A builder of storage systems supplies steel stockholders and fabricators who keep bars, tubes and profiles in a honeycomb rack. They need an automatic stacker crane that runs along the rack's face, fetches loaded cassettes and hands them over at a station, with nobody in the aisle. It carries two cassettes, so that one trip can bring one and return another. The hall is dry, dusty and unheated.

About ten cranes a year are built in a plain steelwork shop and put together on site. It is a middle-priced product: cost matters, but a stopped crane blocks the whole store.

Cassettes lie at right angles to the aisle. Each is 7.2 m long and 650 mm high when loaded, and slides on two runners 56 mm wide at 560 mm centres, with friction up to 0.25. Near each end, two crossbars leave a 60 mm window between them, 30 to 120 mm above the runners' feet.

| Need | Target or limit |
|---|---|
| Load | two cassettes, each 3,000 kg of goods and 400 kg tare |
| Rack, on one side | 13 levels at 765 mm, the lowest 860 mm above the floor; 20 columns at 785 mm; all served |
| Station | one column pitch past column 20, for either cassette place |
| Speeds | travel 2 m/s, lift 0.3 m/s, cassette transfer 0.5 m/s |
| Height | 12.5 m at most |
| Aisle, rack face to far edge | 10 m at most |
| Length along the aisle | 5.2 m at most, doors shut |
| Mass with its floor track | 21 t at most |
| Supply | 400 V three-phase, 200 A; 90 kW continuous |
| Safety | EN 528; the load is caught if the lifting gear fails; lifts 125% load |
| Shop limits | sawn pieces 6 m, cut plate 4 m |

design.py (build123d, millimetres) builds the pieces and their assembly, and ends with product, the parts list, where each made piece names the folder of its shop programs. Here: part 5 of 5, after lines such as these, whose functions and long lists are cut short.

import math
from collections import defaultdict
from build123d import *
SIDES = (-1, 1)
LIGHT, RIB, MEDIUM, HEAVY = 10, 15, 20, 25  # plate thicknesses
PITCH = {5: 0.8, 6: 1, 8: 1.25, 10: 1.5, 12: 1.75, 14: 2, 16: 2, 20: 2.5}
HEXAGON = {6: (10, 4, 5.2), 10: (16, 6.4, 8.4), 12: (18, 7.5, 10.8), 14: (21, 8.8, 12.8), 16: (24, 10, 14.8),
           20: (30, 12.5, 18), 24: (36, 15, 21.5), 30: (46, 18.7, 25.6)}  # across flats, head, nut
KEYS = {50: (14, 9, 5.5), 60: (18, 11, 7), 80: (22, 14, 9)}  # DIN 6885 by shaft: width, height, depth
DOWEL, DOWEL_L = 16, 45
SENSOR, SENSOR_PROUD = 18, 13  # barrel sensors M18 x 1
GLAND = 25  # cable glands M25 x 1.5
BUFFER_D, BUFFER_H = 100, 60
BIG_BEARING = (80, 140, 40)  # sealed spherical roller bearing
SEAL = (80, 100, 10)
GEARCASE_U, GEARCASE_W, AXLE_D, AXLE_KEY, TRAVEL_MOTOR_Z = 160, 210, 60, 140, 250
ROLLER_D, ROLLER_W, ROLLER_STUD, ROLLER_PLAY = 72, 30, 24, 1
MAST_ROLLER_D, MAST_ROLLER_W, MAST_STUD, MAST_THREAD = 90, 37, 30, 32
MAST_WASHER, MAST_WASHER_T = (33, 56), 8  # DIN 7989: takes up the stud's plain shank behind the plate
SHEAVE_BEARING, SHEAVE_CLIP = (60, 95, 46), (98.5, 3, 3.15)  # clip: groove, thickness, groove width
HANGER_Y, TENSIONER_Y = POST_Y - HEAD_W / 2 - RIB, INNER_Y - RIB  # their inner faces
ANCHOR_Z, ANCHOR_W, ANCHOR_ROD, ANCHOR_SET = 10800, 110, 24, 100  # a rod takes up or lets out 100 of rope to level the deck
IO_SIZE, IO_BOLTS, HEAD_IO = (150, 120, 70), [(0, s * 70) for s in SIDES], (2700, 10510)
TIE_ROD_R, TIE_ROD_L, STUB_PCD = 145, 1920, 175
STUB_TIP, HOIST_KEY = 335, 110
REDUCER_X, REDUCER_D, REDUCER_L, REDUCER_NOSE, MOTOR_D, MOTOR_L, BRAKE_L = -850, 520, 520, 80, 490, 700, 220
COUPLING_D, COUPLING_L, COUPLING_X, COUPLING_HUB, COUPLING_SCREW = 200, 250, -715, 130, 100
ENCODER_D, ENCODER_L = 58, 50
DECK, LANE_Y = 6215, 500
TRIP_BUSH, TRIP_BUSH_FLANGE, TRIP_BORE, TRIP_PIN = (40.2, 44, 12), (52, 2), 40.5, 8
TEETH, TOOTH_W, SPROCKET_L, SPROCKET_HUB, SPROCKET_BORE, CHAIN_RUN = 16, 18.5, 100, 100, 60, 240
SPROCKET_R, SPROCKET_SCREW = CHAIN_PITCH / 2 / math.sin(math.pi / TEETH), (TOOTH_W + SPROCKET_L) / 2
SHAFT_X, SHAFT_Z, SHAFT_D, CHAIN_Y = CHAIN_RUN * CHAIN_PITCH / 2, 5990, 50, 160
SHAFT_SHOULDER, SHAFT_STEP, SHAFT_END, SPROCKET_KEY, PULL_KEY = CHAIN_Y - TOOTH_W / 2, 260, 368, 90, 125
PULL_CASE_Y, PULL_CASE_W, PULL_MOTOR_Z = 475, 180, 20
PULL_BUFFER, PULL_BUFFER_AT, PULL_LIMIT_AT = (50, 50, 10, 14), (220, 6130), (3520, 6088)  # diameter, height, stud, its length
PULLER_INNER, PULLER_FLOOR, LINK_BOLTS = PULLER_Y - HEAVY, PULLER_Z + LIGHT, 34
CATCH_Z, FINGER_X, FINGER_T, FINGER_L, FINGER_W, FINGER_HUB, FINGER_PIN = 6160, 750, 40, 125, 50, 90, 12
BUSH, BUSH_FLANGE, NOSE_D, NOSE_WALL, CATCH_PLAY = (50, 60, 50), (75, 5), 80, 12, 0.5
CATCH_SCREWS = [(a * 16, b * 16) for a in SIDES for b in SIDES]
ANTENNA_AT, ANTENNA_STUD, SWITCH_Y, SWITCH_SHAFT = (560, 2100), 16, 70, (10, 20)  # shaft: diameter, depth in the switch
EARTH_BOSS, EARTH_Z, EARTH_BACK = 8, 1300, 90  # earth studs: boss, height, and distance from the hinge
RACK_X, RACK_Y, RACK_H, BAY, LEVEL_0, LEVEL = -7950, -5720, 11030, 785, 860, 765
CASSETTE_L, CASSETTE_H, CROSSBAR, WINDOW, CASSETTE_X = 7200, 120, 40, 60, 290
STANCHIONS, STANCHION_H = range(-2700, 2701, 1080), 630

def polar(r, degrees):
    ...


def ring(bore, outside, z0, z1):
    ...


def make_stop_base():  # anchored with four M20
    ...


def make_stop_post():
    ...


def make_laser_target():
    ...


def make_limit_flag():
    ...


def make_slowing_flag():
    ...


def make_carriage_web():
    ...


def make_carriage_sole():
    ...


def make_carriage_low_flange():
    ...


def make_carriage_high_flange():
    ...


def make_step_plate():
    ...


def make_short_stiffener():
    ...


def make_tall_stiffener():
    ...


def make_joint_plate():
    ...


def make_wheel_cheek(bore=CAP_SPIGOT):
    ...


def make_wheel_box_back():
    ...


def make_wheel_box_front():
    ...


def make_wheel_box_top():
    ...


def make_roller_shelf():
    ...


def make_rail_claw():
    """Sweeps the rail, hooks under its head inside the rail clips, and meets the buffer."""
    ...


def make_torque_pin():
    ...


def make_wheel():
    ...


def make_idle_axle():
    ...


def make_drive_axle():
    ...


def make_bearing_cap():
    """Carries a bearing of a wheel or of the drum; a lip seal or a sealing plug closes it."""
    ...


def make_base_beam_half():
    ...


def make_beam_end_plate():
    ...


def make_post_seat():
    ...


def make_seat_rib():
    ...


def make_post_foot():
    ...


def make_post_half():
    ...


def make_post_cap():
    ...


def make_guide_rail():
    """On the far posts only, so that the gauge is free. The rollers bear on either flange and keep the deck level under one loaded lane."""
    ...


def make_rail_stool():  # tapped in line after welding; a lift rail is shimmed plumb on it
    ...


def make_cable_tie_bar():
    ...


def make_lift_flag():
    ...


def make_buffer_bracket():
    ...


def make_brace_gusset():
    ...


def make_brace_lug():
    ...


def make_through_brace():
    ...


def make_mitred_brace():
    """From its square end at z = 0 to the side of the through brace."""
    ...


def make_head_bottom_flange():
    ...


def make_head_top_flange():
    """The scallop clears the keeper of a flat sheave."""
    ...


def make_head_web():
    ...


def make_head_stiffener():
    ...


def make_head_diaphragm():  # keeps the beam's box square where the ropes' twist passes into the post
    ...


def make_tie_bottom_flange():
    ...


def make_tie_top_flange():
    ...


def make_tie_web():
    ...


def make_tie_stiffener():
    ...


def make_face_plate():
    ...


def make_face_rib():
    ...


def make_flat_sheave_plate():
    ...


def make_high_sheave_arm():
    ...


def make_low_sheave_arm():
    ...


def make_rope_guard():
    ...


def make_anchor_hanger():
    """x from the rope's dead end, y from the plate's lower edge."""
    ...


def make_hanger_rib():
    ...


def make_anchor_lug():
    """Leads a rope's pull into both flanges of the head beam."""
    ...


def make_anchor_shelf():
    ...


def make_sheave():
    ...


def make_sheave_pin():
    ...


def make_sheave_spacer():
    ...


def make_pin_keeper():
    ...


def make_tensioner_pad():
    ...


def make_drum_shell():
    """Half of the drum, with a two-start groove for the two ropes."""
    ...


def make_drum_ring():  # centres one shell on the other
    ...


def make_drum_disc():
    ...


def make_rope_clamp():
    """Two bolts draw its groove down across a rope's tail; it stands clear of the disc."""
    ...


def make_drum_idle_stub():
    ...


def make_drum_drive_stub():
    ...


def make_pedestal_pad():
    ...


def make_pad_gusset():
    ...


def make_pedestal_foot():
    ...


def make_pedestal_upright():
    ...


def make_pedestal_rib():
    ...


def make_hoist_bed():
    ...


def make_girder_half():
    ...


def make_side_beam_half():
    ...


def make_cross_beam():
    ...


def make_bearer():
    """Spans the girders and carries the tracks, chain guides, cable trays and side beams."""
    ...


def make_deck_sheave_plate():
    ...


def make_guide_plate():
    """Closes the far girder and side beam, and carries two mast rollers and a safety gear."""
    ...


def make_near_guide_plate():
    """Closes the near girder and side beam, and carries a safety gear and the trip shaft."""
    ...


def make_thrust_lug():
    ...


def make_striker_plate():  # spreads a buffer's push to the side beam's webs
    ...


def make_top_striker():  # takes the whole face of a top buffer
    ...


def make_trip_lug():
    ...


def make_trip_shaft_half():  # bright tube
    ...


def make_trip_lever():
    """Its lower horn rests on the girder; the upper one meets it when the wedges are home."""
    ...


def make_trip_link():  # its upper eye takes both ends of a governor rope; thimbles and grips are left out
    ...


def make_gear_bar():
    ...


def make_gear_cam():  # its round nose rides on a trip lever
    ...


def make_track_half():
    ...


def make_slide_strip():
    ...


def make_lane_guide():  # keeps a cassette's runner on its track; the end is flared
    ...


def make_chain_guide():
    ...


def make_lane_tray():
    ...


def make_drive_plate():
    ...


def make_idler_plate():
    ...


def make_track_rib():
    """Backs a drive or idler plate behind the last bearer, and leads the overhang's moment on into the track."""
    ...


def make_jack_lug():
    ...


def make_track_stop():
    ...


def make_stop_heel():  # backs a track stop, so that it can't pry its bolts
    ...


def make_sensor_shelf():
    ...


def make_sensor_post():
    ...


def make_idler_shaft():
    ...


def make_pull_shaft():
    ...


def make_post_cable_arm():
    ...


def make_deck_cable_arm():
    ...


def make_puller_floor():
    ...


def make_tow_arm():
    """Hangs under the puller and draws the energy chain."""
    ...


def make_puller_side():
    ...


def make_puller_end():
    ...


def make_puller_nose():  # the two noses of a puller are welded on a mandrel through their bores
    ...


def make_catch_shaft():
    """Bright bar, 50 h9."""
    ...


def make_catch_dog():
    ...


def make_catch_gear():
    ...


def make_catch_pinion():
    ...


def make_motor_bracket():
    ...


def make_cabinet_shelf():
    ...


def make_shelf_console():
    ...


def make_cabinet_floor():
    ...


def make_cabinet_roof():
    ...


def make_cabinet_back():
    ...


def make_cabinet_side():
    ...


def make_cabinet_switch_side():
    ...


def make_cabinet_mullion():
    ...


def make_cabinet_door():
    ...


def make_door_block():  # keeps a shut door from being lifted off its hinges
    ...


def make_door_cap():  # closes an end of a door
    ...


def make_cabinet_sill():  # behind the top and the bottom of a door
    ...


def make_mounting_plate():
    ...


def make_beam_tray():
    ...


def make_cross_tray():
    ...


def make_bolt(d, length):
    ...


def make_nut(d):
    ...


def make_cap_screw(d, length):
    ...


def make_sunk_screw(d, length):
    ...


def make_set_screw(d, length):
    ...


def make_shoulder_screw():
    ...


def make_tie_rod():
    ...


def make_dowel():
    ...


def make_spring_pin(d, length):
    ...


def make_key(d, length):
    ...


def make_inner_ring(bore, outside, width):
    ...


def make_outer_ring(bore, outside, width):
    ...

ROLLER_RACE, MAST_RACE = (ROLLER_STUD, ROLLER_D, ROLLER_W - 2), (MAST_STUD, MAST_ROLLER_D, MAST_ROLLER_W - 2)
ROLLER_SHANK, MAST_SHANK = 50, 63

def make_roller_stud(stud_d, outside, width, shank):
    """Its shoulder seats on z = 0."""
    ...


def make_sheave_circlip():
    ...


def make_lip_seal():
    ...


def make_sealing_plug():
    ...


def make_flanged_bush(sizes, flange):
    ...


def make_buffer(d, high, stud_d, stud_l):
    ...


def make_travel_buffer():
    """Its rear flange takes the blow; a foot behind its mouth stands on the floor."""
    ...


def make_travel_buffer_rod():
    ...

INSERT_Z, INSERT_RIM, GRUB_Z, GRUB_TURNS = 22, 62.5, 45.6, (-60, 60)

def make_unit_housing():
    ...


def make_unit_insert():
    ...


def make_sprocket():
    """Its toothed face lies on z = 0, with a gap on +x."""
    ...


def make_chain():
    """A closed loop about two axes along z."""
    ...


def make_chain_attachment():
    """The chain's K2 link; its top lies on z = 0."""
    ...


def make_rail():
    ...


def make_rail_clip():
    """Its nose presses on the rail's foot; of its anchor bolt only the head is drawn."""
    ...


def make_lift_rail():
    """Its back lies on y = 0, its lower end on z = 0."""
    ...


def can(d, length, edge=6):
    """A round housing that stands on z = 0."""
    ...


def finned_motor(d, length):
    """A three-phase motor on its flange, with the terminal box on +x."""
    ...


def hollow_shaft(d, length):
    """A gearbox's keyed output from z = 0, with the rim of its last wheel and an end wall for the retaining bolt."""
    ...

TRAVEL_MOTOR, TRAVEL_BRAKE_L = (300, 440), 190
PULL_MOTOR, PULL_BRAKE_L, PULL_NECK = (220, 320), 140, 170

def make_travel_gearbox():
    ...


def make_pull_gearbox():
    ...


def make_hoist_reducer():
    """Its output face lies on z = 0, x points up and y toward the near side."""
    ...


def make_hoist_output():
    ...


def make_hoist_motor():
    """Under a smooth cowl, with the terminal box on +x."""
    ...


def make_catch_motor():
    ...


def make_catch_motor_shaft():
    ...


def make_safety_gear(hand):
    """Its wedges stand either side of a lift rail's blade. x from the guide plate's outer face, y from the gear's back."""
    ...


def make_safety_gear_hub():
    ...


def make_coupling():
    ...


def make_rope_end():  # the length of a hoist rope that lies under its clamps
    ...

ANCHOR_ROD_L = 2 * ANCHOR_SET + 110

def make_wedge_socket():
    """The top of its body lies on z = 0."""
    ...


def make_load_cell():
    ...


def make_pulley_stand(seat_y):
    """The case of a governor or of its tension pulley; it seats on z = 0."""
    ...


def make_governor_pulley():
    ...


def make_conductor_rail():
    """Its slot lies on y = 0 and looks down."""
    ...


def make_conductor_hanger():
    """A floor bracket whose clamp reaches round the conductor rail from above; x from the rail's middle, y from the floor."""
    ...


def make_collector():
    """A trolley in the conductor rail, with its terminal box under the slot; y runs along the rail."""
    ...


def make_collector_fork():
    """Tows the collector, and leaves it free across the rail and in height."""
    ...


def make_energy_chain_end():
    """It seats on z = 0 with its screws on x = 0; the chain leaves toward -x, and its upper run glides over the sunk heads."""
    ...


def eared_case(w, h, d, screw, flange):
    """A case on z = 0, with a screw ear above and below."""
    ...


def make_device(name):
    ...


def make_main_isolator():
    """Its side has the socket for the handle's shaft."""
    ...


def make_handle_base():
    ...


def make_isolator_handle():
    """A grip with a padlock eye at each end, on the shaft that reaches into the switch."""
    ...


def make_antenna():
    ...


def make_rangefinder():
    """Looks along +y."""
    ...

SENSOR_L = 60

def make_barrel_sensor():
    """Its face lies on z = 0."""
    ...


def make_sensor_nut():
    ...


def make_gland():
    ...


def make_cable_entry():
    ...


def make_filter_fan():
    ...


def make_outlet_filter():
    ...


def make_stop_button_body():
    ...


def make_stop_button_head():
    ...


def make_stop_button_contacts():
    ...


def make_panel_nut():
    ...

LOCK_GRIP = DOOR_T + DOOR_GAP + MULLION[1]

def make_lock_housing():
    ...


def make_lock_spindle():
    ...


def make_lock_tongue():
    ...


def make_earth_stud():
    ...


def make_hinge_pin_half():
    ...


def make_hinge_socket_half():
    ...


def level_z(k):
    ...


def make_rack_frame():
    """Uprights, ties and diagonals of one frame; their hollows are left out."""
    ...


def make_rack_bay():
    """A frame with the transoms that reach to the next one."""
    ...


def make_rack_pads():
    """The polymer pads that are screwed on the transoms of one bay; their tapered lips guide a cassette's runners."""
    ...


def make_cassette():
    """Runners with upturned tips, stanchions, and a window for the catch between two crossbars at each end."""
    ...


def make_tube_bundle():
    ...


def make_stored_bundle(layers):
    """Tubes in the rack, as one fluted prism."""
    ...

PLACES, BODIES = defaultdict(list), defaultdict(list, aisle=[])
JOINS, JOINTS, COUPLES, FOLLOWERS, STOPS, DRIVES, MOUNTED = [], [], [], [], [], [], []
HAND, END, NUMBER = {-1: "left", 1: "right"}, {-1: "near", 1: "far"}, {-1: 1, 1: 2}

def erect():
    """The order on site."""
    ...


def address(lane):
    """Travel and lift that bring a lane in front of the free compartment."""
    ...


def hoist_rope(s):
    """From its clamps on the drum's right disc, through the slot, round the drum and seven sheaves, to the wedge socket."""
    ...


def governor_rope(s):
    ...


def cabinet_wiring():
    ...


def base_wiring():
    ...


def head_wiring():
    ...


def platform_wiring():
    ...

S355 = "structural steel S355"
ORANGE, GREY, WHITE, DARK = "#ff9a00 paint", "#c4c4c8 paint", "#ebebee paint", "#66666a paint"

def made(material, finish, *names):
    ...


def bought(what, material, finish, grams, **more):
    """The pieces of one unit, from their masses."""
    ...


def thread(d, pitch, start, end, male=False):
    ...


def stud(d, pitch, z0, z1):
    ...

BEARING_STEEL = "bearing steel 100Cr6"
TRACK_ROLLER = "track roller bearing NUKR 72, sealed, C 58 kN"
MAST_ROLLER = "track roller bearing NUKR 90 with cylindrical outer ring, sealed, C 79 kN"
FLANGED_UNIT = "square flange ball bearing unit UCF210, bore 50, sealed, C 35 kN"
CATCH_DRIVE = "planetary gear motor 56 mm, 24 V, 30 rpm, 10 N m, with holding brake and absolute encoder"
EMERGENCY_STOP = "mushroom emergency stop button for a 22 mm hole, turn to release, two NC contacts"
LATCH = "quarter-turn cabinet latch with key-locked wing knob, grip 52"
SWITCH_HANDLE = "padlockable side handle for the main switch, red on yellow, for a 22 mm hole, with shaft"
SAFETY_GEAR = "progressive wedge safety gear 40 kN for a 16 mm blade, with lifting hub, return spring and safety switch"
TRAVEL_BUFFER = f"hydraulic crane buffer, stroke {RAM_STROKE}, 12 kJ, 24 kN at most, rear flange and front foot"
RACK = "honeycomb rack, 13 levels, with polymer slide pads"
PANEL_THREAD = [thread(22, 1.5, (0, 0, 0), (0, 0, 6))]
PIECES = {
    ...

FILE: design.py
    **made(S355, GREY, "Torque pin", "Face rib", "Face plate", "Flat sheave plate", "High sheave arm", "Low sheave arm",
           "Rope guard", "Anchor hanger", "Anchor lug", "Cross beam", "Girder half", "Side beam half", "Bearer",
           "Deck sheave plate", "Guide plate", "Thrust lug", "Trip lug", "Deck cable arm", "Lane tray", "Chain guide",
           "Lane guide", "Track half", "Drive plate", "Idler plate", "Jack lug", "Track stop", "Puller floor", "Puller side",
           "Puller end", "Puller nose", "Motor bracket", "Pin keeper", "Sheave spacer", "Stop base", "Stop post",
           "Laser target", "Striker plate", "Stop heel", "Sensor shelf", "Sensor post", "Anchor shelf", "Near guide plate",
           "Top striker", "Trip lever", "Trip link", "Tow arm", "Hanger rib", "Track rib"),
    **made(S355, "bright steel", "Trip shaft half", "Gear bar", "Gear cam", "Drum ring"),
    **made(S355, "blackened steel", "Rope clamp"),
    **made(S355, WHITE, "Drum shell", "Drum disc", "Drum idle stub", "Drum drive stub", "Pedestal pad", "Pad gusset",
           "Pedestal foot", "Pedestal upright", "Pedestal rib"),
    **made("steel DC01", ORANGE, "Cabinet side", "Cabinet back", "Cabinet mullion", "Cabinet sill", "Cabinet door",
           "Door cap", "Cabinet switch side"),
    **made("mild steel S235", ORANGE, "Mounting plate"),
    **made("wear steel 450 HB", "blackened steel", "Catch dog"),
    **made("alloy steel 42CrMo4", ORANGE, "Wheel"),
    **made("alloy steel 42CrMo4", "blackened steel", "Idle axle", "Drive axle", "Sheave pin"),
    **made("ductile iron", GREY, "Sheave"),
    **made("steel C45", "blackened steel", "Idler shaft", "Pull shaft", "Catch gear", "Catch pinion"),
    **made("steel C45", "bright steel", "Catch shaft"),
    **made("acetal (POM)", "white plastic", "Slide strip"),
    **bought("crane rail A55 DIN 536, 11.1 m", "steel C45", "#707074 paint", {"Floor rail": 353000}),
    **bought("low rail clip for A55, with anchor bolt M16", "cast steel", "#707074 paint", {"Rail clip": 550}),
    **bought("machined lift rail T90/B ISO 7465, 5 m, bare blade, foot slotted for M12", "mild steel S235", "steel", {"Lift rail": 67700}),
    **bought("enclosed conductor rail IP23, 4 poles, 400 V 200 A, 21.4 m, with double collector and towing fork", "PVC", "grey plastic",
             {"Conductor rail": 74900, "Current collector": 3000, "Collector fork": 1000}),
    **bought("floor bracket with hanger clamp for a conductor rail", "steel", "zinc steel", {"Conductor hanger": 900}),
    **bought("sealed spherical roller bearing 80 x 140 x 40, C 243 kN", BEARING_STEEL, "bright steel",
             {"Roller bearing inner ring": 1400, "Roller bearing outer ring": 1000}),
    **bought("sealed double-row cylindrical roller bearing SL04 5012, 60 x 95 x 46, C 124 kN", BEARING_STEEL, "bright steel",
             {"Sheave bearing inner ring": 750, "Sheave bearing outer ring": 500}),
    **bought("bore circlip DIN 472 95 x 3", "spring steel", "blackened steel", {"Sheave circlip": 35}),
    **bought("shaft seal DIN 3760 80 x 100 x 10", "rubber NBR", "black rubber", {"Lip seal": 45}),
    **bought("sealing end cap 100 x 10", "rubber NBR", ORANGE, {"Sealing plug": 70}),
    **bought(TRACK_ROLLER, BEARING_STEEL, "bright steel", {"Track roller stud": 620}, threads=stud(ROLLER_STUD, 1.5, -HEAVY, -ROLLER_SHANK)),
    **bought(TRACK_ROLLER, BEARING_STEEL, "bright steel", {"Track roller ring": 400}),
    **bought(MAST_ROLLER, BEARING_STEEL, "bright steel", {"Mast roller stud": 1200}, threads=stud(MAST_STUD, 1.5, MAST_THREAD - MAST_SHANK, -MAST_SHANK)),
    **bought(MAST_ROLLER, BEARING_STEEL, "bright steel", {"Mast roller ring": 760}),
    **bought("thick plain washer DIN 7989 for M30, 33 x 56 x 8", "steel", "zinc steel", {"Washer M30": 100}),
    **bought("fine hexagon nut ISO 8673 M30 x 1.5", "steel", "zinc steel", {"Nut M30x1.5, thread lock": 230},
             threads=[thread(MAST_STUD, 1.5, (0, 0, 0), (0, 0, HEXAGON[MAST_STUD][2]))]),
    **bought(FLANGED_UNIT, "cast iron", GREY, {"Flanged bearing housing": 1900}),
    **bought(FLANGED_UNIT, BEARING_STEEL, "bright steel", {"Flanged bearing insert": 550},
             threads=[thread(10, PITCH[10], *[(*polar(d / 2, turn), GRUB_Z) for d in (INSERT_RIM, SHAFT_D)]) for turn in GRUB_TURNS]),
    **bought("flanged sintered bronze bush 50 x 60 x 55, flange 75 x 5", "sintered bronze", "bronze", {"Flanged bush": 390}),
    **bought("flanged polymer plain bearing 40 x 44 x 14, flange 52 x 2", "acetal (POM)", "grey plastic", {"Trip bush": 7}),
    **bought("parallel-shaft gear motor 15 kW 400 V, 1470 rpm, gearbox ratio 15.4, 1440 N m, hollow shaft 60, with spring brake 75 N m and safety encoder",
             "cast iron", ORANGE, {"Travel gearbox": 95000, "Travel output": 15000, "Travel motor": 105000, "Travel brake": 25000, "Travel encoder": 400}),
    **bought("planetary hoist gear motor 45 kW 400 V, 1470 rpm, gearbox ratio 25, 6900 N m, with spring brake 630 N m and absolute safety encoder",
             "cast iron", WHITE, {"Hoist gearbox": 250000, "Hoist output": 60000, "Hoist motor": 310000, "Hoist brake": 60000, "Hoist encoder": 400}),
    **bought("bevel gear motor 5.5 kW 400 V, 1450 rpm, gearbox ratio 24, 820 N m, hollow shaft 50, with spring brake 55 N m and absolute encoder",
             "cast iron", GREY, {"Pull gearbox": 48000, "Pull output": 8000, "Pull motor": 45000, "Pull brake": 12000, "Pull encoder": 400}),
    **bought(CATCH_DRIVE, "steel", DARK, {"Catch gearmotor": 2200}, threads=[thread(5, PITCH[5], (x, y, 0), (x, y, -12)) for x, y in CATCH_SCREWS]),
    **bought(CATCH_DRIVE, "steel", "bright steel", {"Catch gearmotor shaft": 100}),
    **bought("gear coupling 8.5 kN m, bores 80 with two keyways", "steel C45", WHITE, {"Gear coupling": 30000},
             threads=[thread(10, PITCH[10], *[(r, 0, s * COUPLING_SCREW) for r in (COUPLING_HUB / 2, 45.5)]) for s in SIDES]),
    **bought("sprocket 20B-1, 16 hardened teeth, hub 100 long, bore 60, keyway 18", "steel C45", "steel", {"Sprocket": 5600},
             threads=[thread(10, PITCH[10], (SPROCKET_HUB / 2, 0, SPROCKET_SCREW), (34.5, 0, SPROCKET_SCREW))]),
    **bought("roller chain 20B-1, simplex, 496 pitches, 95 kN", "steel", "grey steel", {"Roller chain": 58000}),
    **bought("attachment link for roller chain 20B-1, tapped M10", "steel", "grey steel", {"Chain attachment": 850},
             threads=[thread(10, PITCH[10], (0, s * LINK_BOLTS, 0), (0, s * LINK_BOLTS, -34)) for s in SIDES]),
    **bought("plastic energy chain 25 x 40, radius 60, 4 m, gliding, with its two end brackets", "PA6-GF30", "black plastic", {"Energy chain end": 60}),
    **bought("wire rope 16 mm, 6 x 36 with steel core, grade 1960, 179 kN", "steel", "zinc steel", {"Rope end": 210}),
    **bought("threaded rod DIN 976 M20 x 1920, 8.8", "steel", "zinc steel", {"Tie rod": 4000}, threads=stud(20, PITCH[20], -TIE_ROD_L / 2, TIE_ROD_L / 2)),
    **bought("symmetric wedge socket EN 13411-7 for 16 mm rope, with rod M24", "cast steel", "zinc steel", {"Wedge socket": 5500},
             threads=stud(ANCHOR_ROD, 3, 0, ANCHOR_ROD_L)),
    **bought("ring load cell for M24, 50 kN, 24 V, two channels, with amplifier", "stainless steel 304", "bright steel", {"Load cell": 800}),
    **bought("overspeed governor, wheel 200, trips at 0.45 m/s either way round, with safety switch", "steel", GREY, {"Governor": 9000, "Governor wheel": 5000}),
    **bought("sprung tension pulley 200 for a governor rope", "steel", GREY, {"Rope tensioner": 7000, "Rope tensioner wheel": 5000}),
    **bought(SAFETY_GEAR, "steel", GREY, {"Safety gear": 19000, "Left-hand safety gear": 19000, "Safety gear hub": 250}),
    **bought(TRAVEL_BUFFER, "steel", GREY, {"Travel buffer": 13000}),
    **bought(TRAVEL_BUFFER, "steel", "bright steel", {"Travel buffer rod": 7000}),
    **bought("cellular polyurethane buffer 50 x 50, stud M10", "rubber", "#e8a020 plastic", {"Puller buffer": 110},
             threads=stud(10, PITCH[10], 0, -PULL_BUFFER[3])),
    **bought("cellular polyurethane buffer 100 x 60, stud M16", "rubber", "#e8a020 plastic", {"Buffer": 550}, threads=stud(16, PITCH[16], 0, -18)),
    **bought("safe remote I/O module IP67, 24 V, 16 inputs, 4 outputs, 2 DC motor drivers 5 A", "PA6-GF30", "grey plastic", {"Remote IO box": 900}),
    **bought("laser rangefinder 24 V, 30 m, 1 mm", "aluminium A380", DARK, {"Laser rangefinder": 800}),
    **bought("inductive safety limit sensor M18 x 1, range 12 mm, 24 V", "stainless steel 304", "bright steel", {"Limit sensor": 80}, threads=stud(SENSOR, 1, 0, 10 - SENSOR_L)),
    **bought("photoelectric sensor M18 x 1, 24 V, range 1 m", "stainless steel 304", "bright steel", {"Photocell": 80}, threads=stud(SENSOR, 1, 0, 10 - SENSOR_L)),
    **bought("brass cable gland M25 x 1.5, 11 to 17 mm", "brass C360", "nickel", {"Cable gland": 70}, threads=stud(GLAND, 1.5, 0, -LIGHT)),
    **bought("split cable entry frame with 16 strain relief grommets", "PA6-GF30", "black plastic", {"Cable entry frame": 350}),
    **bought("filter fan 24 V 60 W, 550 m3/h", "ABS", "grey plastic", {"Filter fan": 2500}),
    **bought("outlet grille with filter mat, 320 x 320", "ABS", ORANGE, {"Outlet filter": 450}),
    **bought("main switch and circuit breaker, 3 poles, 400 V 200 A, side-operated, with earth terminal", "PBT-GF30 V0", "grey plastic", {"Main isolator": 2000}),
    **bought(SWITCH_HANDLE, "PA6", "yellow plastic", {"Isolator handle base": 50}, threads=stud(22, 1.5, -0.5, -13)),
    **bought(SWITCH_HANDLE, "PA6", "red plastic", {"Isolator handle": 120}),
    **bought(SWITCH_HANDLE, "PA6", "grey plastic", {"Isolator handle nut": 4}, threads=PANEL_THREAD),
    **bought("safety contactor, 3 poles, 400 V 200 A AC-1, coil 24 V", "PBT-GF30 V0", "grey plastic", {"Contactor": 2500}),
    **bought("line filter 400 V 200 A", "steel", "zinc steel", {"Line filter": 12000}),
    **bought("fan-cooled regenerative power supply 90 kW, 150% for 60 s, 400 V to 560 V DC", "steel", DARK, {"Regenerative supply": 48000}),
    **bought("fan-cooled inverter 45 kW 90 A, with brake output and safe torque off", "steel", DARK, {"Hoist inverter": 28000}),
    **bought("fan-cooled inverter 15 kW 32 A, with brake output and safe torque off", "steel", DARK, {"Travel inverter": 11000}),
    **bought("fan-cooled inverter 5.5 kW 13 A, with brake output and safe torque off", "steel", DARK, {"Pull inverter": 4500}),
    **bought("DC fuse block 700 V, five pairs: 125 A, 2 x 50 A, 2 x 20 A", "PBT-GF30 V0", "grey plastic", {"DC fuse block": 3500}),
    **bought("circuit breaker, 3 poles, 400 V 6 A", "PBT-GF30 V0", "grey plastic", {"Control breaker": 350}),
    **bought("earth terminal bar, 35 mm2", "brass C360", "brass", {"Earth bar": 600}),
    **bought("weld-on earth stud M6", "mild steel S235", "copper", {"Earth stud": 12}, threads=stud(6, PITCH[6], EARTH_BOSS, EARTH_BOSS + 10)),
    **bought("thin lock nut M18 x 1", "stainless steel 304", "bright steel", {"Sensor nut": 8}, threads=[thread(SENSOR, 1, (0, 0, -2), (0, 0, 2))]),
    **bought("power supply 400 V to 24 V 20 A, with fused outputs", "steel", "zinc steel", {"Control supply": 1500}),
    **bought("safety PLC 24 V with field bus master and terminals", "PC-ABS V0", "yellow plastic", {"Safety PLC": 1400}),
    **bought("industrial wireless client 24 V", "PC-ABS V0", "grey plastic", {"Wireless client": 500}),
    **bought("screw-in puck antenna 2.4 and 5 GHz, M16 x 1.5", "ASA", "grey plastic", {"Antenna": 90}, threads=stud(ANTENNA_STUD, 1.5, 0, -12)),
    **bought(EMERGENCY_STOP, "PA6", "yellow plastic", {"Stop button body": 14}, threads=stud(22, 1.5, -0.5, -13)),
    **bought(EMERGENCY_STOP, "PA6", "red plastic", {"Stop button head": 14}),
    **bought(EMERGENCY_STOP, "PA6", "grey plastic", {"Stop button nut": 4}, threads=PANEL_THREAD),
    **bought(EMERGENCY_STOP, "PA6", "grey plastic", {"Stop button contacts": 28}),
    **bought("lift-off weld-on hinge, 16 round, 100 long", "mild steel S235", ORANGE, {"Hinge pin half": 85, "Hinge socket half": 68}),
    **bought(LATCH, "zinc", "black paint", {"Latch housing": 90}, threads=stud(22, 1.5, -0.5, -LOCK_GRIP)),
    **bought(LATCH, "zinc", "black paint", {"Latch nut": 12}, threads=PANEL_THREAD),
    **bought(LATCH, "zinc", "black paint", {"Latch spindle": 90, "Latch tongue": 35}),
    **{f"Key {w}x{h}x{length}": {"bought": f"parallel key DIN6885 A {w} x {h} x {length}, steel C45", "material": "steel C45", "finish": "steel"}
       for d, length in ((SPROCKET_BORE, SPROCKET_KEY), (SHAFT_D, PULL_KEY), (AXLE_D, AXLE_KEY), (SEAL[0], HOIST_KEY)) for w, h, _ in [KEYS[d]]},
    **bought("shoulder screw ISO 7379 10 x 12, M8", "steel", "blackened steel", {"Shoulder screw, thread lock": 22}, threads=stud(8, PITCH[8], 0, -13)),
    **bought("slotted spring pin ISO 8752 8 x 30, heavy duty", "spring steel", "blackened steel", {"Spring pin 8x30": 7}),
    **bought("slotted spring pin ISO 8752 8 x 60, heavy duty", "spring steel", "blackened steel", {"Spring pin 8x60": 14}),
    **bought("slotted spring pin ISO 8752 10 x 60, heavy duty", "spring steel", "blackened steel", {"Spring pin 10x60": 23}),
    **bought("slotted spring pin ISO 8752 12 x 80, heavy duty", "spring steel", "blackened steel", {"Spring pin 12x80": 45}),
    "Dowel": {"bought": f"ISO2338 {DOWEL}x{DOWEL_L}"},
    "Bolt M10x25, thread lock": {"bought": "ISO4017 M10x25"},
    "Bolt M10x30": {"bought": "ISO4017 M10x30"},
    "Bolt M12x20, thread lock": {"bought": "ISO4017 M12x20"},
    "Bolt M12x30": {"bought": "ISO4017 M12x30"},
    "Bolt M12x40": {"bought": "ISO4017 M12x40"},
    "Bolt M12x50, thread lock": {"bought": "ISO4017 M12x50"},
    "Bolt M12x100": {"bought": "ISO4017 M12x100"},
    "Bolt M14x35": {"bought": "ISO4017 M14x35"},
    "Bolt M14x55": {"bought": "ISO4017 M14x55"},
    "Bolt M16x40": {"bought": "ISO4017 M16x40"},
    "Bolt M20x30, thread lock": {"bought": "ISO4017 M20x30"},
    "Bolt M20x40, thread lock": {"bought": "ISO4017 M20x40"},
    "Bolt M20x45": {"bought": "ISO4017 M20x45"},
    "Bolt M20x50, thread lock": {"bought": "ISO4017 M20x50"},
    "Bolt M20x60, thread lock": {"bought": "ISO4017 M20x60"},
    "Cap screw M5x12": {"bought": "ISO4762 M5x12"},
    "Cap screw M5x25": {"bought": "ISO4762 M5x25"},
    "Cap screw M6x16": {"bought": "ISO4762 M6x16"},
    "Cap screw M6x20": {"bought": "ISO4762 M6x20"},
    "Nut M12": {"bought": "ISO4032 M12"},
    "Nut M14": {"bought": "ISO4032 M14"},
    "Nut M20": {"bought": "ISO4032 M20"},
    "Nut M20, thread lock": {"bought": "ISO4032 M20"},
    "Nut M24": {"bought": "ISO4032 M24"},
    "Nut M24x1.5, thread lock": {"bought": "ISO4032 M24x1.5"},
    "Nut M6": {"bought": "ISO4032 M6"},
    "Set screw M10x10, thread lock": {"bought": "ISO4026 M10x10"},
    "Set screw M10x20, thread lock": {"bought": "ISO4026 M10x20"},
    "Set screw M6x10, thread lock": {"bought": "ISO4026 M6x10"},
    "Sunk screw M8x20, thread lock": {"bought": "ISO10642 M8x20"},
    **bought("long-goods cassette 7.2 m, 3 t", "mild steel S235", DARK, {"Cassette": 400000, "Stored cassette": 400000}, prop=True),
    **bought("steel tubes 75 x 4.5 x 6800", "mild steel S235", "#cfcfd2 paint",
             {"Tube bundle": 2980000, "Stored bundle": 2980000, "Stored part bundle": 2130000, "Stored remnant": 850000}, prop=True),
    **bought(RACK, "mild steel S235", ORANGE, {"Rack bay": 1500000, "Rack end frame": 1100000}, prop=True),
    **bought(RACK, "acetal (POM)", DARK, {"Rack pads": 56000}, prop=True),
}


def copies(piece, shape):
    return [place * shape for place in PLACES[piece]]


def storing(lane):
    pull, catch, cassette = (f"{END[lane]} {name}" for name in ("puller", "catch", "cassette"))
    play, whole = WINDOW - FINGER_T, RACK_X - CASSETTE_X
    first = whole + 2 * FINGER_X
    free = first - play / 2  # a dog turns only when it stands clear of both crossbars
    moves = [({"travel": 7000, "lift": level_z(1) - DECK}, 1.5), (address(lane), 1.5), ({pull: -play}, 0.1),
             ({pull: first - play, cassette: first}, 1.5), ({pull: free}, 0.1), ({catch: 90}, 0.3), ({pull: free + 2 * FINGER_X}, 0.4),
             ({catch: 180}, 0.3), ({pull: first - play + 2 * FINGER_X}, 0.1), ({pull: first - play, cassette: whole}, 0.6),
             ({pull: free}, 0.1), ({catch: 90}, 0.3)]
    return [{"move": move, "seconds": seconds} for move, seconds in moves]


if __name__ == "__main__":
    order = erect()
    cassette = make_cassette()
    assembly = Compound(children=[
        *copies("Limit flag", make_limit_flag()),  # Limit flag
        *copies("Lift flag", make_lift_flag()),  # Lift flag
        *copies("Guide rail", make_guide_rail()),  # Guide rail
        *copies("Cable tie bar", make_cable_tie_bar()),  # Cable tie bar
        *copies("Cabinet floor", make_cabinet_floor()),  # Cabinet floor
        *copies("Cabinet roof", make_cabinet_roof()),  # Cabinet roof
        *copies("Carriage sole", make_carriage_sole()),  # Carriage sole
        *copies("Carriage web", make_carriage_web()),  # Carriage web
        *copies("Short stiffener", make_short_stiffener()),  # Short stiffener
        *copies("Tall stiffener", make_tall_stiffener()),  # Tall stiffener
        *copies("Carriage low flange", make_carriage_low_flange()),  # Carriage low flange
        *copies("Carriage high flange", make_carriage_high_flange()),  # Carriage high flange
        *copies("Step plate", make_step_plate()),  # Step plate
        *copies("Joint plate", make_joint_plate()),  # Joint plate
        *copies("Wheel box back", make_wheel_box_back()),  # Wheel box back
        *copies("Wheel cheek", make_wheel_cheek()),  # Wheel cheek
        *copies("Wheel box front", make_wheel_box_front()),  # Wheel box front
        *copies("Wheel box top", make_wheel_box_top()),  # Wheel box top
        *copies("Roller shelf", make_roller_shelf()),  # Roller shelf
        *copies("Rail claw", make_rail_claw()),  # Rail claw
        *copies("Cross tray", make_cross_tray()),  # Cross tray
        *copies("Base beam half", make_base_beam_half()),  # Base beam half
        *copies("Beam end plate", make_beam_end_plate()),  # Beam end plate
        *copies("Post seat", make_post_seat()),  # Post seat
        *copies("Seat rib", make_seat_rib()),  # Seat rib
        *copies("Buffer bracket", make_buffer_bracket()),  # Buffer bracket
        *copies("Tensioner pad", make_tensioner_pad()),  # Tensioner pad
        *copies("Hoist bed", make_hoist_bed()),  # Hoist bed
        *copies("Beam tray", make_beam_tray()),  # Beam tray
        *copies("Cabinet shelf", make_cabinet_shelf()),  # Cabinet shelf
        *copies("Shelf console", make_shelf_console()),  # Shelf console
        *copies("Post foot", make_post_foot()),  # Post foot
        *copies("Post half", make_post_half()),  # Post half
        *copies("Post cap", make_post_cap()),  # Post cap
        *copies("Post cable arm", make_post_cable_arm()),  # Post cable arm
        *copies("Brace gusset", make_brace_gusset()),  # Brace gusset
        *copies("Brace lug", make_brace_lug()),  # Brace lug
        *copies("Through brace", make_through_brace()),  # Through brace
        *copies("Mitred brace", make_mitred_brace()),  # Mitred brace
        *copies("Tie bottom flange", make_tie_bottom_flange()),  # Tie bottom flange
        *copies("Tie web", make_tie_web()),  # Tie web
        *copies("Tie top flange", make_tie_top_flange()),  # Tie top flange
        *copies("Head bottom flange", make_head_bottom_flange()),  # Head bottom flange
        *copies("Head web", make_head_web()),  # Head web
        *copies("Head top flange", make_head_top_flange()),  # Head top flange
        *copies("Bearing cap", make_bearing_cap()),  # Bearing cap
        *copies("Slowing flag", make_slowing_flag()),  # Slowing flag
        *copies("Rail stool", make_rail_stool()),  # Rail stool
        *copies("Tie stiffener", make_tie_stiffener()),  # Tie stiffener
        *copies("Door block", make_door_block()),  # Door block
        *copies("Head diaphragm", make_head_diaphragm()),  # Head diaphragm
        *copies("Head stiffener", make_head_stiffener()),  # Head stiffener
        *copies("Torque pin", make_torque_pin()),  # Torque pin
        *copies("Face rib", make_face_rib()),  # Face rib
        *copies("Face plate", make_face_plate()),  # Face plate
        *copies("Flat sheave plate", make_flat_sheave_plate()),  # Flat sheave plate
        *copies("High sheave arm", make_high_sheave_arm()),  # High sheave arm
        *copies("Low sheave arm", make_low_sheave_arm()),  # Low sheave arm
        *copies("Rope guard", make_rope_guard()),  # Rope guard
        *copies("Anchor hanger", make_anchor_hanger()),  # Anchor hanger
        *copies("Hanger rib", make_hanger_rib()),  # Hanger rib
        *copies("Anchor lug", make_anchor_lug()),  # Anchor lug
        *copies("Cross beam", make_cross_beam()),  # Cross beam
        *copies("Girder half", make_girder_half()),  # Girder half
        *copies("Side beam half", make_side_beam_half()),  # Side beam half
        *copies("Bearer", make_bearer()),  # Bearer
        *copies("Deck sheave plate", make_deck_sheave_plate()),  # Deck sheave plate
        *copies("Guide plate", make_guide_plate()),  # Guide plate
        *copies("Thrust lug", make_thrust_lug()),  # Thrust lug
        *copies("Trip lug", make_trip_lug()),  # Trip lug
        *copies("Deck cable arm", make_deck_cable_arm()),  # Deck cable arm
        *copies("Lane tray", make_lane_tray()),  # Lane tray
        *copies("Chain guide", make_chain_guide()),  # Chain guide
        *copies("Lane guide", make_lane_guide()),  # Lane guide
        *copies("Track half", make_track_half()),  # Track half
        *copies("Drive plate", make_drive_plate()),  # Drive plate
        *copies("Idler plate", make_idler_plate()),  # Idler plate
        *copies("Track rib", make_track_rib()),  # Track rib
        *copies("Jack lug", make_jack_lug()),  # Jack lug
        *copies("Track stop", make_track_stop()),  # Track stop
        *copies("Puller floor", make_puller_floor()),  # Puller floor
        *copies("Puller side", make_puller_side()),  # Puller side
        *copies("Puller end", make_puller_end()),  # Puller end
        *copies("Puller nose", make_puller_nose()),  # Puller nose
        *copies("Motor bracket", make_motor_bracket()),  # Motor bracket
        *copies("Pin keeper", make_pin_keeper()),  # Pin keeper
        *copies("Sheave spacer", make_sheave_spacer()),  # Sheave spacer

        *copies("Stop base", make_stop_base()),  # Stop base
        *copies("Stop post", make_stop_post()),  # Stop post
        *copies("Laser target", make_laser_target()),  # Laser target
        *copies("Striker plate", make_striker_plate()),  # Striker plate
        *copies("Stop heel", make_stop_heel()),  # Stop heel
        *copies("Sensor shelf", make_sensor_shelf()),  # Sensor shelf
        *copies("Sensor post", make_sensor_post()),  # Sensor post
        *copies("Anchor shelf", make_anchor_shelf()),  # Anchor shelf
        *copies("Near guide plate", make_near_guide_plate()),  # Near guide plate
        *copies("Top striker", make_top_striker()),  # Top striker
        *copies("Trip lever", make_trip_lever()),  # Trip lever
        *copies("Trip link", make_trip_link()),  # Trip link
        *copies("Tow arm", make_tow_arm()),  # Tow arm
        *copies("Trip shaft half", make_trip_shaft_half()),  # Trip shaft half
        *copies("Gear bar", make_gear_bar()),  # Gear bar
        *copies("Gear cam", make_gear_cam()),  # Gear cam
        *copies("Drum ring", make_drum_ring()),  # Drum ring
        *copies("Rope clamp", make_rope_clamp()),  # Rope clamp
        *copies("Drum shell", make_drum_shell()),  # Drum shell
        *copies("Drum disc", make_drum_disc()),  # Drum disc
        *copies("Drum idle stub", make_drum_idle_stub()),  # Drum idle stub
        *copies("Drum drive stub", make_drum_drive_stub()),  # Drum drive stub
        *copies("Pedestal pad", make_pedestal_pad()),  # Pedestal pad
        *copies("Pad gusset", make_pad_gusset()),  # Pad gusset
        *copies("Pedestal foot", make_pedestal_foot()),  # Pedestal foot
        *copies("Pedestal upright", make_pedestal_upright()),  # Pedestal upright
        *copies("Pedestal rib", make_pedestal_rib()),  # Pedestal rib
        *copies("Cabinet side", make_cabinet_side()),  # Cabinet side
        *copies("Cabinet back", make_cabinet_back()),  # Cabinet back
        *copies("Cabinet mullion", make_cabinet_mullion()),  # Cabinet mullion
        *copies("Cabinet sill", make_cabinet_sill()),  # Cabinet sill
        *copies("Cabinet door", make_cabinet_door()),  # Cabinet door
        *copies("Door cap", make_door_cap()),  # Door cap
        *copies("Cabinet switch side", make_cabinet_switch_side()),  # Cabinet switch side
        *copies("Mounting plate", make_mounting_plate()),  # Mounting plate
        *copies("Catch dog", make_catch_dog()),  # Catch dog
        *copies("Wheel", make_wheel()),  # Wheel
        *copies("Idle axle", make_idle_axle()),  # Idle axle
        *copies("Drive axle", make_drive_axle()),  # Drive axle
        *copies("Sheave pin", make_sheave_pin()),  # Sheave pin
        *copies("Sheave", make_sheave()),  # Sheave
        *copies("Idler shaft", make_idler_shaft()),  # Idler shaft
        *copies("Pull shaft", make_pull_shaft()),  # Pull shaft
        *copies("Catch gear", make_catch_gear()),  # Catch gear
        *copies("Catch pinion", make_catch_pinion()),  # Catch pinion
        *copies("Catch shaft", make_catch_shaft()),  # Catch shaft
        *copies("Slide strip", make_slide_strip()),  # Slide strip
        *copies("Floor rail", make_rail()),  # Floor rail
        *copies("Rail clip", make_rail_clip()),  # Rail clip
        *copies("Lift rail", make_lift_rail()),  # Lift rail
        *copies("Conductor rail", make_conductor_rail()),  # Conductor rail
        *copies("Current collector", make_collector()),  # Current collector
        *copies("Collector fork", make_collector_fork()),  # Collector fork
        *copies("Conductor hanger", make_conductor_hanger()),  # Conductor hanger
        *copies("Roller bearing inner ring", make_inner_ring(*BIG_BEARING)),  # Roller bearing inner ring
        *copies("Roller bearing outer ring", make_outer_ring(*BIG_BEARING)),  # Roller bearing outer ring
        *copies("Sheave bearing inner ring", make_inner_ring(*SHEAVE_BEARING)),  # Sheave bearing inner ring
        *copies("Sheave bearing outer ring", make_outer_ring(*SHEAVE_BEARING)),  # Sheave bearing outer ring
        *copies("Sheave circlip", make_sheave_circlip()),  # Sheave circlip
        *copies("Lip seal", make_lip_seal()),  # Lip seal
        *copies("Sealing plug", make_sealing_plug()),  # Sealing plug
        *copies("Track roller stud", make_roller_stud(*ROLLER_RACE, ROLLER_SHANK)),  # Track roller stud
        *copies("Track roller ring", make_outer_ring(*ROLLER_RACE)),  # Track roller ring
        *copies("Mast roller stud", make_roller_stud(*MAST_RACE, MAST_SHANK)),  # Mast roller stud
        *copies("Mast roller ring", make_outer_ring(*MAST_RACE)),  # Mast roller ring
        *copies("Flanged bearing housing", make_unit_housing()),  # Flanged bearing housing
        *copies("Flanged bearing insert", make_unit_insert()),  # Flanged bearing insert
        *copies("Flanged bush", make_flanged_bush(BUSH, BUSH_FLANGE)),  # Flanged bush
        *copies("Trip bush", make_flanged_bush(TRIP_BUSH, TRIP_BUSH_FLANGE)),  # Trip bush
        *copies("Travel gearbox", make_travel_gearbox()),  # Travel gearbox
        *copies("Travel output", hollow_shaft(AXLE_D, GEARCASE_W)),  # Travel output
        *copies("Travel motor", finned_motor(*TRAVEL_MOTOR)),  # Travel motor
        *copies("Travel brake", can(TRAVEL_MOTOR[0], TRAVEL_BRAKE_L, 25)),  # Travel brake
        *copies("Travel encoder", can(ENCODER_D, ENCODER_L)),  # Travel encoder
        *copies("Hoist gearbox", make_hoist_reducer()),  # Hoist gearbox
        *copies("Hoist output", make_hoist_output()),  # Hoist output
        *copies("Hoist motor", make_hoist_motor()),  # Hoist motor
        *copies("Hoist brake", can(MOTOR_D, BRAKE_L, 40)),  # Hoist brake
        *copies("Hoist encoder", can(ENCODER_D, ENCODER_L)),  # Hoist encoder
        *copies("Pull gearbox", make_pull_gearbox()),  # Pull gearbox
        *copies("Pull output", hollow_shaft(SHAFT_D, PULL_CASE_W)),  # Pull output
        *copies("Pull motor", finned_motor(*PULL_MOTOR)),  # Pull motor
        *copies("Pull brake", can(PULL_MOTOR[0], PULL_BRAKE_L, 20)),  # Pull brake
        *copies("Pull encoder", can(ENCODER_D, ENCODER_L)),  # Pull encoder
        *copies("Catch gearmotor", make_catch_motor()),  # Catch gearmotor
        *copies("Catch gearmotor shaft", make_catch_motor_shaft()),  # Catch gearmotor shaft
        *copies("Gear coupling", make_coupling()),  # Gear coupling
        *copies("Sprocket", make_sprocket()),  # Sprocket
        *copies("Roller chain", make_chain()),  # Roller chain
        *copies("Chain attachment", make_chain_attachment()),  # Chain attachment
        *copies("Energy chain end", make_energy_chain_end()),  # Energy chain end
        *copies("Rope end", make_rope_end()),  # Rope end
        *copies("Tie rod", make_tie_rod()),  # Tie rod
        *copies("Wedge socket", make_wedge_socket()),  # Wedge socket
        *copies("Load cell", make_load_cell()),  # Load cell
        *copies("Governor", make_pulley_stand(HANGER_Y)),  # Governor
        *copies("Governor wheel", make_governor_pulley()),  # Governor wheel
        *copies("Rope tensioner", make_pulley_stand(TENSIONER_Y)),  # Rope tensioner
        *copies("Rope tensioner wheel", make_governor_pulley()),  # Rope tensioner wheel
        *copies("Safety gear", make_safety_gear(1)),  # Safety gear
        *copies("Left-hand safety gear", make_safety_gear(-1)),  # Left-hand safety gear
        *copies("Safety gear hub", make_safety_gear_hub()),  # Safety gear hub
        *copies("Travel buffer", make_travel_buffer()),  # Travel buffer
        *copies("Travel buffer rod", make_travel_buffer_rod()),  # Travel buffer rod
        *copies("Puller buffer", make_buffer(*PULL_BUFFER)),  # Puller buffer
        *copies("Buffer", make_buffer(BUFFER_D, BUFFER_H, 16, 18)),  # Buffer
        *copies("Remote IO box", eared_case(*IO_SIZE, 6, 6)),  # Remote IO box
        *copies("Laser rangefinder", make_rangefinder()),  # Laser rangefinder
        *copies("Limit sensor", make_barrel_sensor()),  # Limit sensor
        *copies("Photocell", make_barrel_sensor()),  # Photocell
        *copies("Cable gland", make_gland()),  # Cable gland
        *copies("Cable entry frame", make_cable_entry()),  # Cable entry frame
        *copies("Filter fan", make_filter_fan()),  # Filter fan
        *copies("Outlet filter", make_outlet_filter()),  # Outlet filter
        *copies("Main isolator", make_main_isolator()),  # Main isolator
        *copies("Isolator handle base", make_handle_base()),  # Isolator handle base
        *copies("Isolator handle", make_isolator_handle()),  # Isolator handle
        *copies("Isolator handle nut", make_panel_nut()),  # Isolator handle nut
        *copies("Contactor", make_device("Contactor")),  # Contactor
        *copies("Line filter", make_device("Line filter")),  # Line filter
        *copies("Regenerative supply", make_device("Regenerative supply")),  # Regenerative supply
        *copies("Hoist inverter", make_device("Hoist inverter")),  # Hoist inverter
        *copies("Travel inverter", make_device("Travel inverter")),  # Travel inverter
        *copies("Pull inverter", make_device("Pull inverter")),  # Pull inverter
        *copies("DC fuse block", make_device("DC fuse block")),  # DC fuse block
        *copies("Control breaker", make_device("Control breaker")),  # Control breaker
        *copies("Earth bar", make_device("Earth bar")),  # Earth bar
        *copies("Control supply", make_device("Control supply")),  # Control supply
        *copies("Safety PLC", make_device("Safety PLC")),  # Safety PLC
        *copies("Wireless client", make_device("Wireless client")),  # Wireless client
        *copies("Antenna", make_antenna()),  # Antenna
        *copies("Stop button body", make_stop_button_body()),  # Stop button body
        *copies("Stop button head", make_stop_button_head()),  # Stop button head
        *copies("Stop button nut", make_panel_nut()),  # Stop button nut
        *copies("Stop button contacts", make_stop_button_contacts()),  # Stop button contacts
        *copies("Hinge pin half", make_hinge_pin_half()),  # Hinge pin half
        *copies("Hinge socket half", make_hinge_socket_half()),  # Hinge socket half
        *copies("Latch housing", make_lock_housing()),  # Latch housing
        *copies("Latch spindle", make_lock_spindle()),  # Latch spindle
        *copies("Latch nut", make_panel_nut()),  # Latch nut
        *copies("Latch tongue", make_lock_tongue()),  # Latch tongue
        *copies("Dowel", make_dowel()),  # Dowel
        *copies("Earth stud", make_earth_stud()),  # Earth stud
        *copies("Sensor nut", make_sensor_nut()),  # Sensor nut
        *copies("Cassette", cassette),  # Cassette
        *copies("Tube bundle", make_tube_bundle()),  # Tube bundle
        *copies("Rack bay", make_rack_bay()),  # Rack bay
        *copies("Rack pads", make_rack_pads()),  # Rack pads
        *copies("Rack end frame", make_rack_frame()),  # Rack end frame
        *copies("Stored cassette", cassette),  # Stored cassette
        *copies("Stored bundle", make_stored_bundle(7)),  # Stored bundle
        *copies("Stored part bundle", make_stored_bundle(5)),  # Stored part bundle
        *copies("Stored remnant", make_stored_bundle(2)),  # Stored remnant
        *copies("Bolt M10x25, thread lock", make_bolt(10, 25)),  # Bolt M10x25, thread lock
        *copies("Bolt M10x30", make_bolt(10, 30)),  # Bolt M10x30
        *copies("Bolt M12x20, thread lock", make_bolt(12, 20)),  # Bolt M12x20, thread lock
        *copies("Bolt M12x30", make_bolt(12, 30)),  # Bolt M12x30
        *copies("Bolt M12x40", make_bolt(12, 40)),  # Bolt M12x40
        *copies("Bolt M12x50, thread lock", make_bolt(12, 50)),  # Bolt M12x50, thread lock
        *copies("Bolt M12x100", make_bolt(12, 100)),  # Bolt M12x100
        *copies("Bolt M14x35", make_bolt(14, 35)),  # Bolt M14x35
        *copies("Bolt M14x55", make_bolt(14, 55)),  # Bolt M14x55
        *copies("Bolt M16x40", make_bolt(16, 40)),  # Bolt M16x40
        *copies("Bolt M20x30, thread lock", make_bolt(20, 30)),  # Bolt M20x30, thread lock
        *copies("Bolt M20x40, thread lock", make_bolt(20, 40)),  # Bolt M20x40, thread lock
        *copies("Bolt M20x45", make_bolt(20, 45)),  # Bolt M20x45
        *copies("Bolt M20x50, thread lock", make_bolt(20, 50)),  # Bolt M20x50, thread lock
        *copies("Bolt M20x60, thread lock", make_bolt(20, 60)),  # Bolt M20x60, thread lock
        *copies("Cap screw M5x12", make_cap_screw(5, 12)),  # Cap screw M5x12
        *copies("Cap screw M5x25", make_cap_screw(5, 25)),  # Cap screw M5x25
        *copies("Cap screw M6x16", make_cap_screw(6, 16)),  # Cap screw M6x16
        *copies("Cap screw M6x20", make_cap_screw(6, 20)),  # Cap screw M6x20
        *copies("Key 14x9x125", make_key(50, 125)),  # Key 14x9x125
        *copies("Key 18x11x90", make_key(60, 90)),  # Key 18x11x90
        *copies("Key 18x11x140", make_key(60, 140)),  # Key 18x11x140
        *copies("Key 22x14x110", make_key(80, 110)),  # Key 22x14x110
        *copies("Nut M12", make_nut(12)),  # Nut M12
        *copies("Nut M14", make_nut(14)),  # Nut M14
        *copies("Nut M20", make_nut(20)),  # Nut M20
        *copies("Nut M20, thread lock", make_nut(20)),  # Nut M20, thread lock
        *copies("Nut M24", make_nut(24)),  # Nut M24
        *copies("Nut M24x1.5, thread lock", make_nut(24)),  # Nut M24x1.5, thread lock
        *copies("Nut M30x1.5, thread lock", make_nut(30)),  # Nut M30x1.5, thread lock
        *copies("Nut M6", make_nut(6)),  # Nut M6
        *copies("Washer M30", ring(*MAST_WASHER, 0, MAST_WASHER_T)),  # Washer M30
        *copies("Set screw M10x10, thread lock", make_set_screw(10, 10)),  # Set screw M10x10, thread lock
        *copies("Set screw M10x20, thread lock", make_set_screw(10, 20)),  # Set screw M10x20, thread lock
        *copies("Set screw M6x10, thread lock", make_set_screw(6, 10)),  # Set screw M6x10, thread lock
        *copies("Shoulder screw, thread lock", make_shoulder_screw()),  # Shoulder screw, thread lock
        *copies("Spring pin 8x30", make_spring_pin(8, 30)),  # Spring pin 8x30
        *copies("Spring pin 8x60", make_spring_pin(8, 60)),  # Spring pin 8x60
        *copies("Spring pin 10x60", make_spring_pin(10, 60)),  # Spring pin 10x60
        *copies("Spring pin 12x80", make_spring_pin(12, 80)),  # Spring pin 12x80
        *copies("Sunk screw M8x20, thread lock", make_sunk_screw(8, 20)),  # Sunk screw M8x20, thread lock
    ])

    product = {
        "name": "stacker crane for a honeycomb long-goods store",
        "yearly": 10,
        "pieces": PIECES,
        "bodies": BODIES,
        "joins": JOINS,  # MAG fillet welds; full-penetration butt welds between halves
        "joints": JOINTS,
        "stops": STOPS,
        "couples": COUPLES,
        "followers": FOLLOWERS,
        "drives": [
            # two synchronised gearmotors, 1440 N m each on wheels of 400; the ratings are their sum, and one is named
            # Ramps of 0.5 m/s2 ask a friction of 0.12 of the two driven wheels; their brakes give 11.5 kN and ask 0.12 laden, 0.16 empty, on rails free of oil
            {"joint": "travel", "by": ["Travel gearbox-1", "Travel output-1"], "rated": 14400, "peak": 21600, "speed": 2000, "brake": True},
            # 6900 N m on a drum of 400, four falls a rope, 8% lost in the sheaves; the inverter limits the peak to the coupling's 8500
            {"joint": "lift", "by": ["Hoist gearbox-1", "Hoist output-1"], "rated": 127000, "peak": 156000, "speed": 300, "brake": True},
            *DRIVES,
        ],
        "tools": [{"on": f"Cassette-{NUMBER[lane]}", "at": (CASSETTE_X + STANCHIONS[2], lane * LANE_Y, DECK + CASSETTE_H), "payload_kg": 3400}
                  for lane in SIDES],  # 3 t of goods in a cassette of 400 kg
        # 400 V three-phase, 200 A: conductor rail, collector, "supply" (4 x 70), breaker, two contactors, filter, regenerative supply.
        # Earth: the supply's fourth core, earth bar, a floor bolt into the crane's steel, a strap to each door, a core in each motor cable.
        # 560 V DC link, 146 A when travel and lift run at their ratings and 195 A at their peaks, of 160 A and 240 A that the supply gives,
        #   through the fuse block to five inverters with brake output, encoder input and safe torque off:
        #   hoist 82 A: "hoist motor" (4 x 25), "hoist brake", "hoist encoder"; travel 2 x 29 A: "left motor" and "right motor" (4 x 6 with
        #   brake pair), "left encoder" and "right encoder"; pull 2 x 11 A: hybrid cables "pull near" and "pull far" (4 x 2.5, brake, encoder).
        # 24 V, 20 A, from the control supply behind its own breaker: PLC, wireless client, two fans, travel rangefinders and limit sensors;
        #   "head bus" to two I/O boxes for governors and load cells, lift rangefinder,
        #   lift and puller limit sensors, the switches of the safety gears and the catch gearmotors (3 A each, with brake and encoder).
        # Stop button, limit sensors, governors, safety gears and load cells reach the safety PLC on two channels; it drops both contactors
        #   and all brakes.
        # From a slow-down flag on it watches the braking curve on the safety encoders. The brakes stop the travel in 4.4 m of the 5 m that
        #   are left, and the buffers take 1.4 m/s at 2 m/s2; they stop the lift in 70 mm of 190. The aisle's fence is the building's
        "cables": [*map(hoist_rope, SIDES), *map(governor_rope, SIDES), *cabinet_wiring(), *base_wiring(), *head_wiring(), *platform_wiring()],
        "order": order,  # ropes and cables go in last; weldments are painted before their bought parts go on
        "show": storing(-1),
        "tolerances": {"together": [["Joint plate", "Beam end plate"], ["Post seat", "Post foot"]]},
        "carries": [{"on": [f"Slide strip-{k + 1}" for k in range(len(PLACES["Slide strip"]))], "newtons": 66700}],  # two full cassettes
        "stands": False,
        "mounted": MOUNTED,  # rails, stops and rack are anchored to the floor; the anchors are left out
        "spec": {"grams": 19000000, "volts": 400, "watts": 90000,
                 "loads": [{"on": "Catch dog-1", "newtons": 8300, "way": (1, 0, 0)}]},  # a full cassette sliding at a friction of 0.25
    }
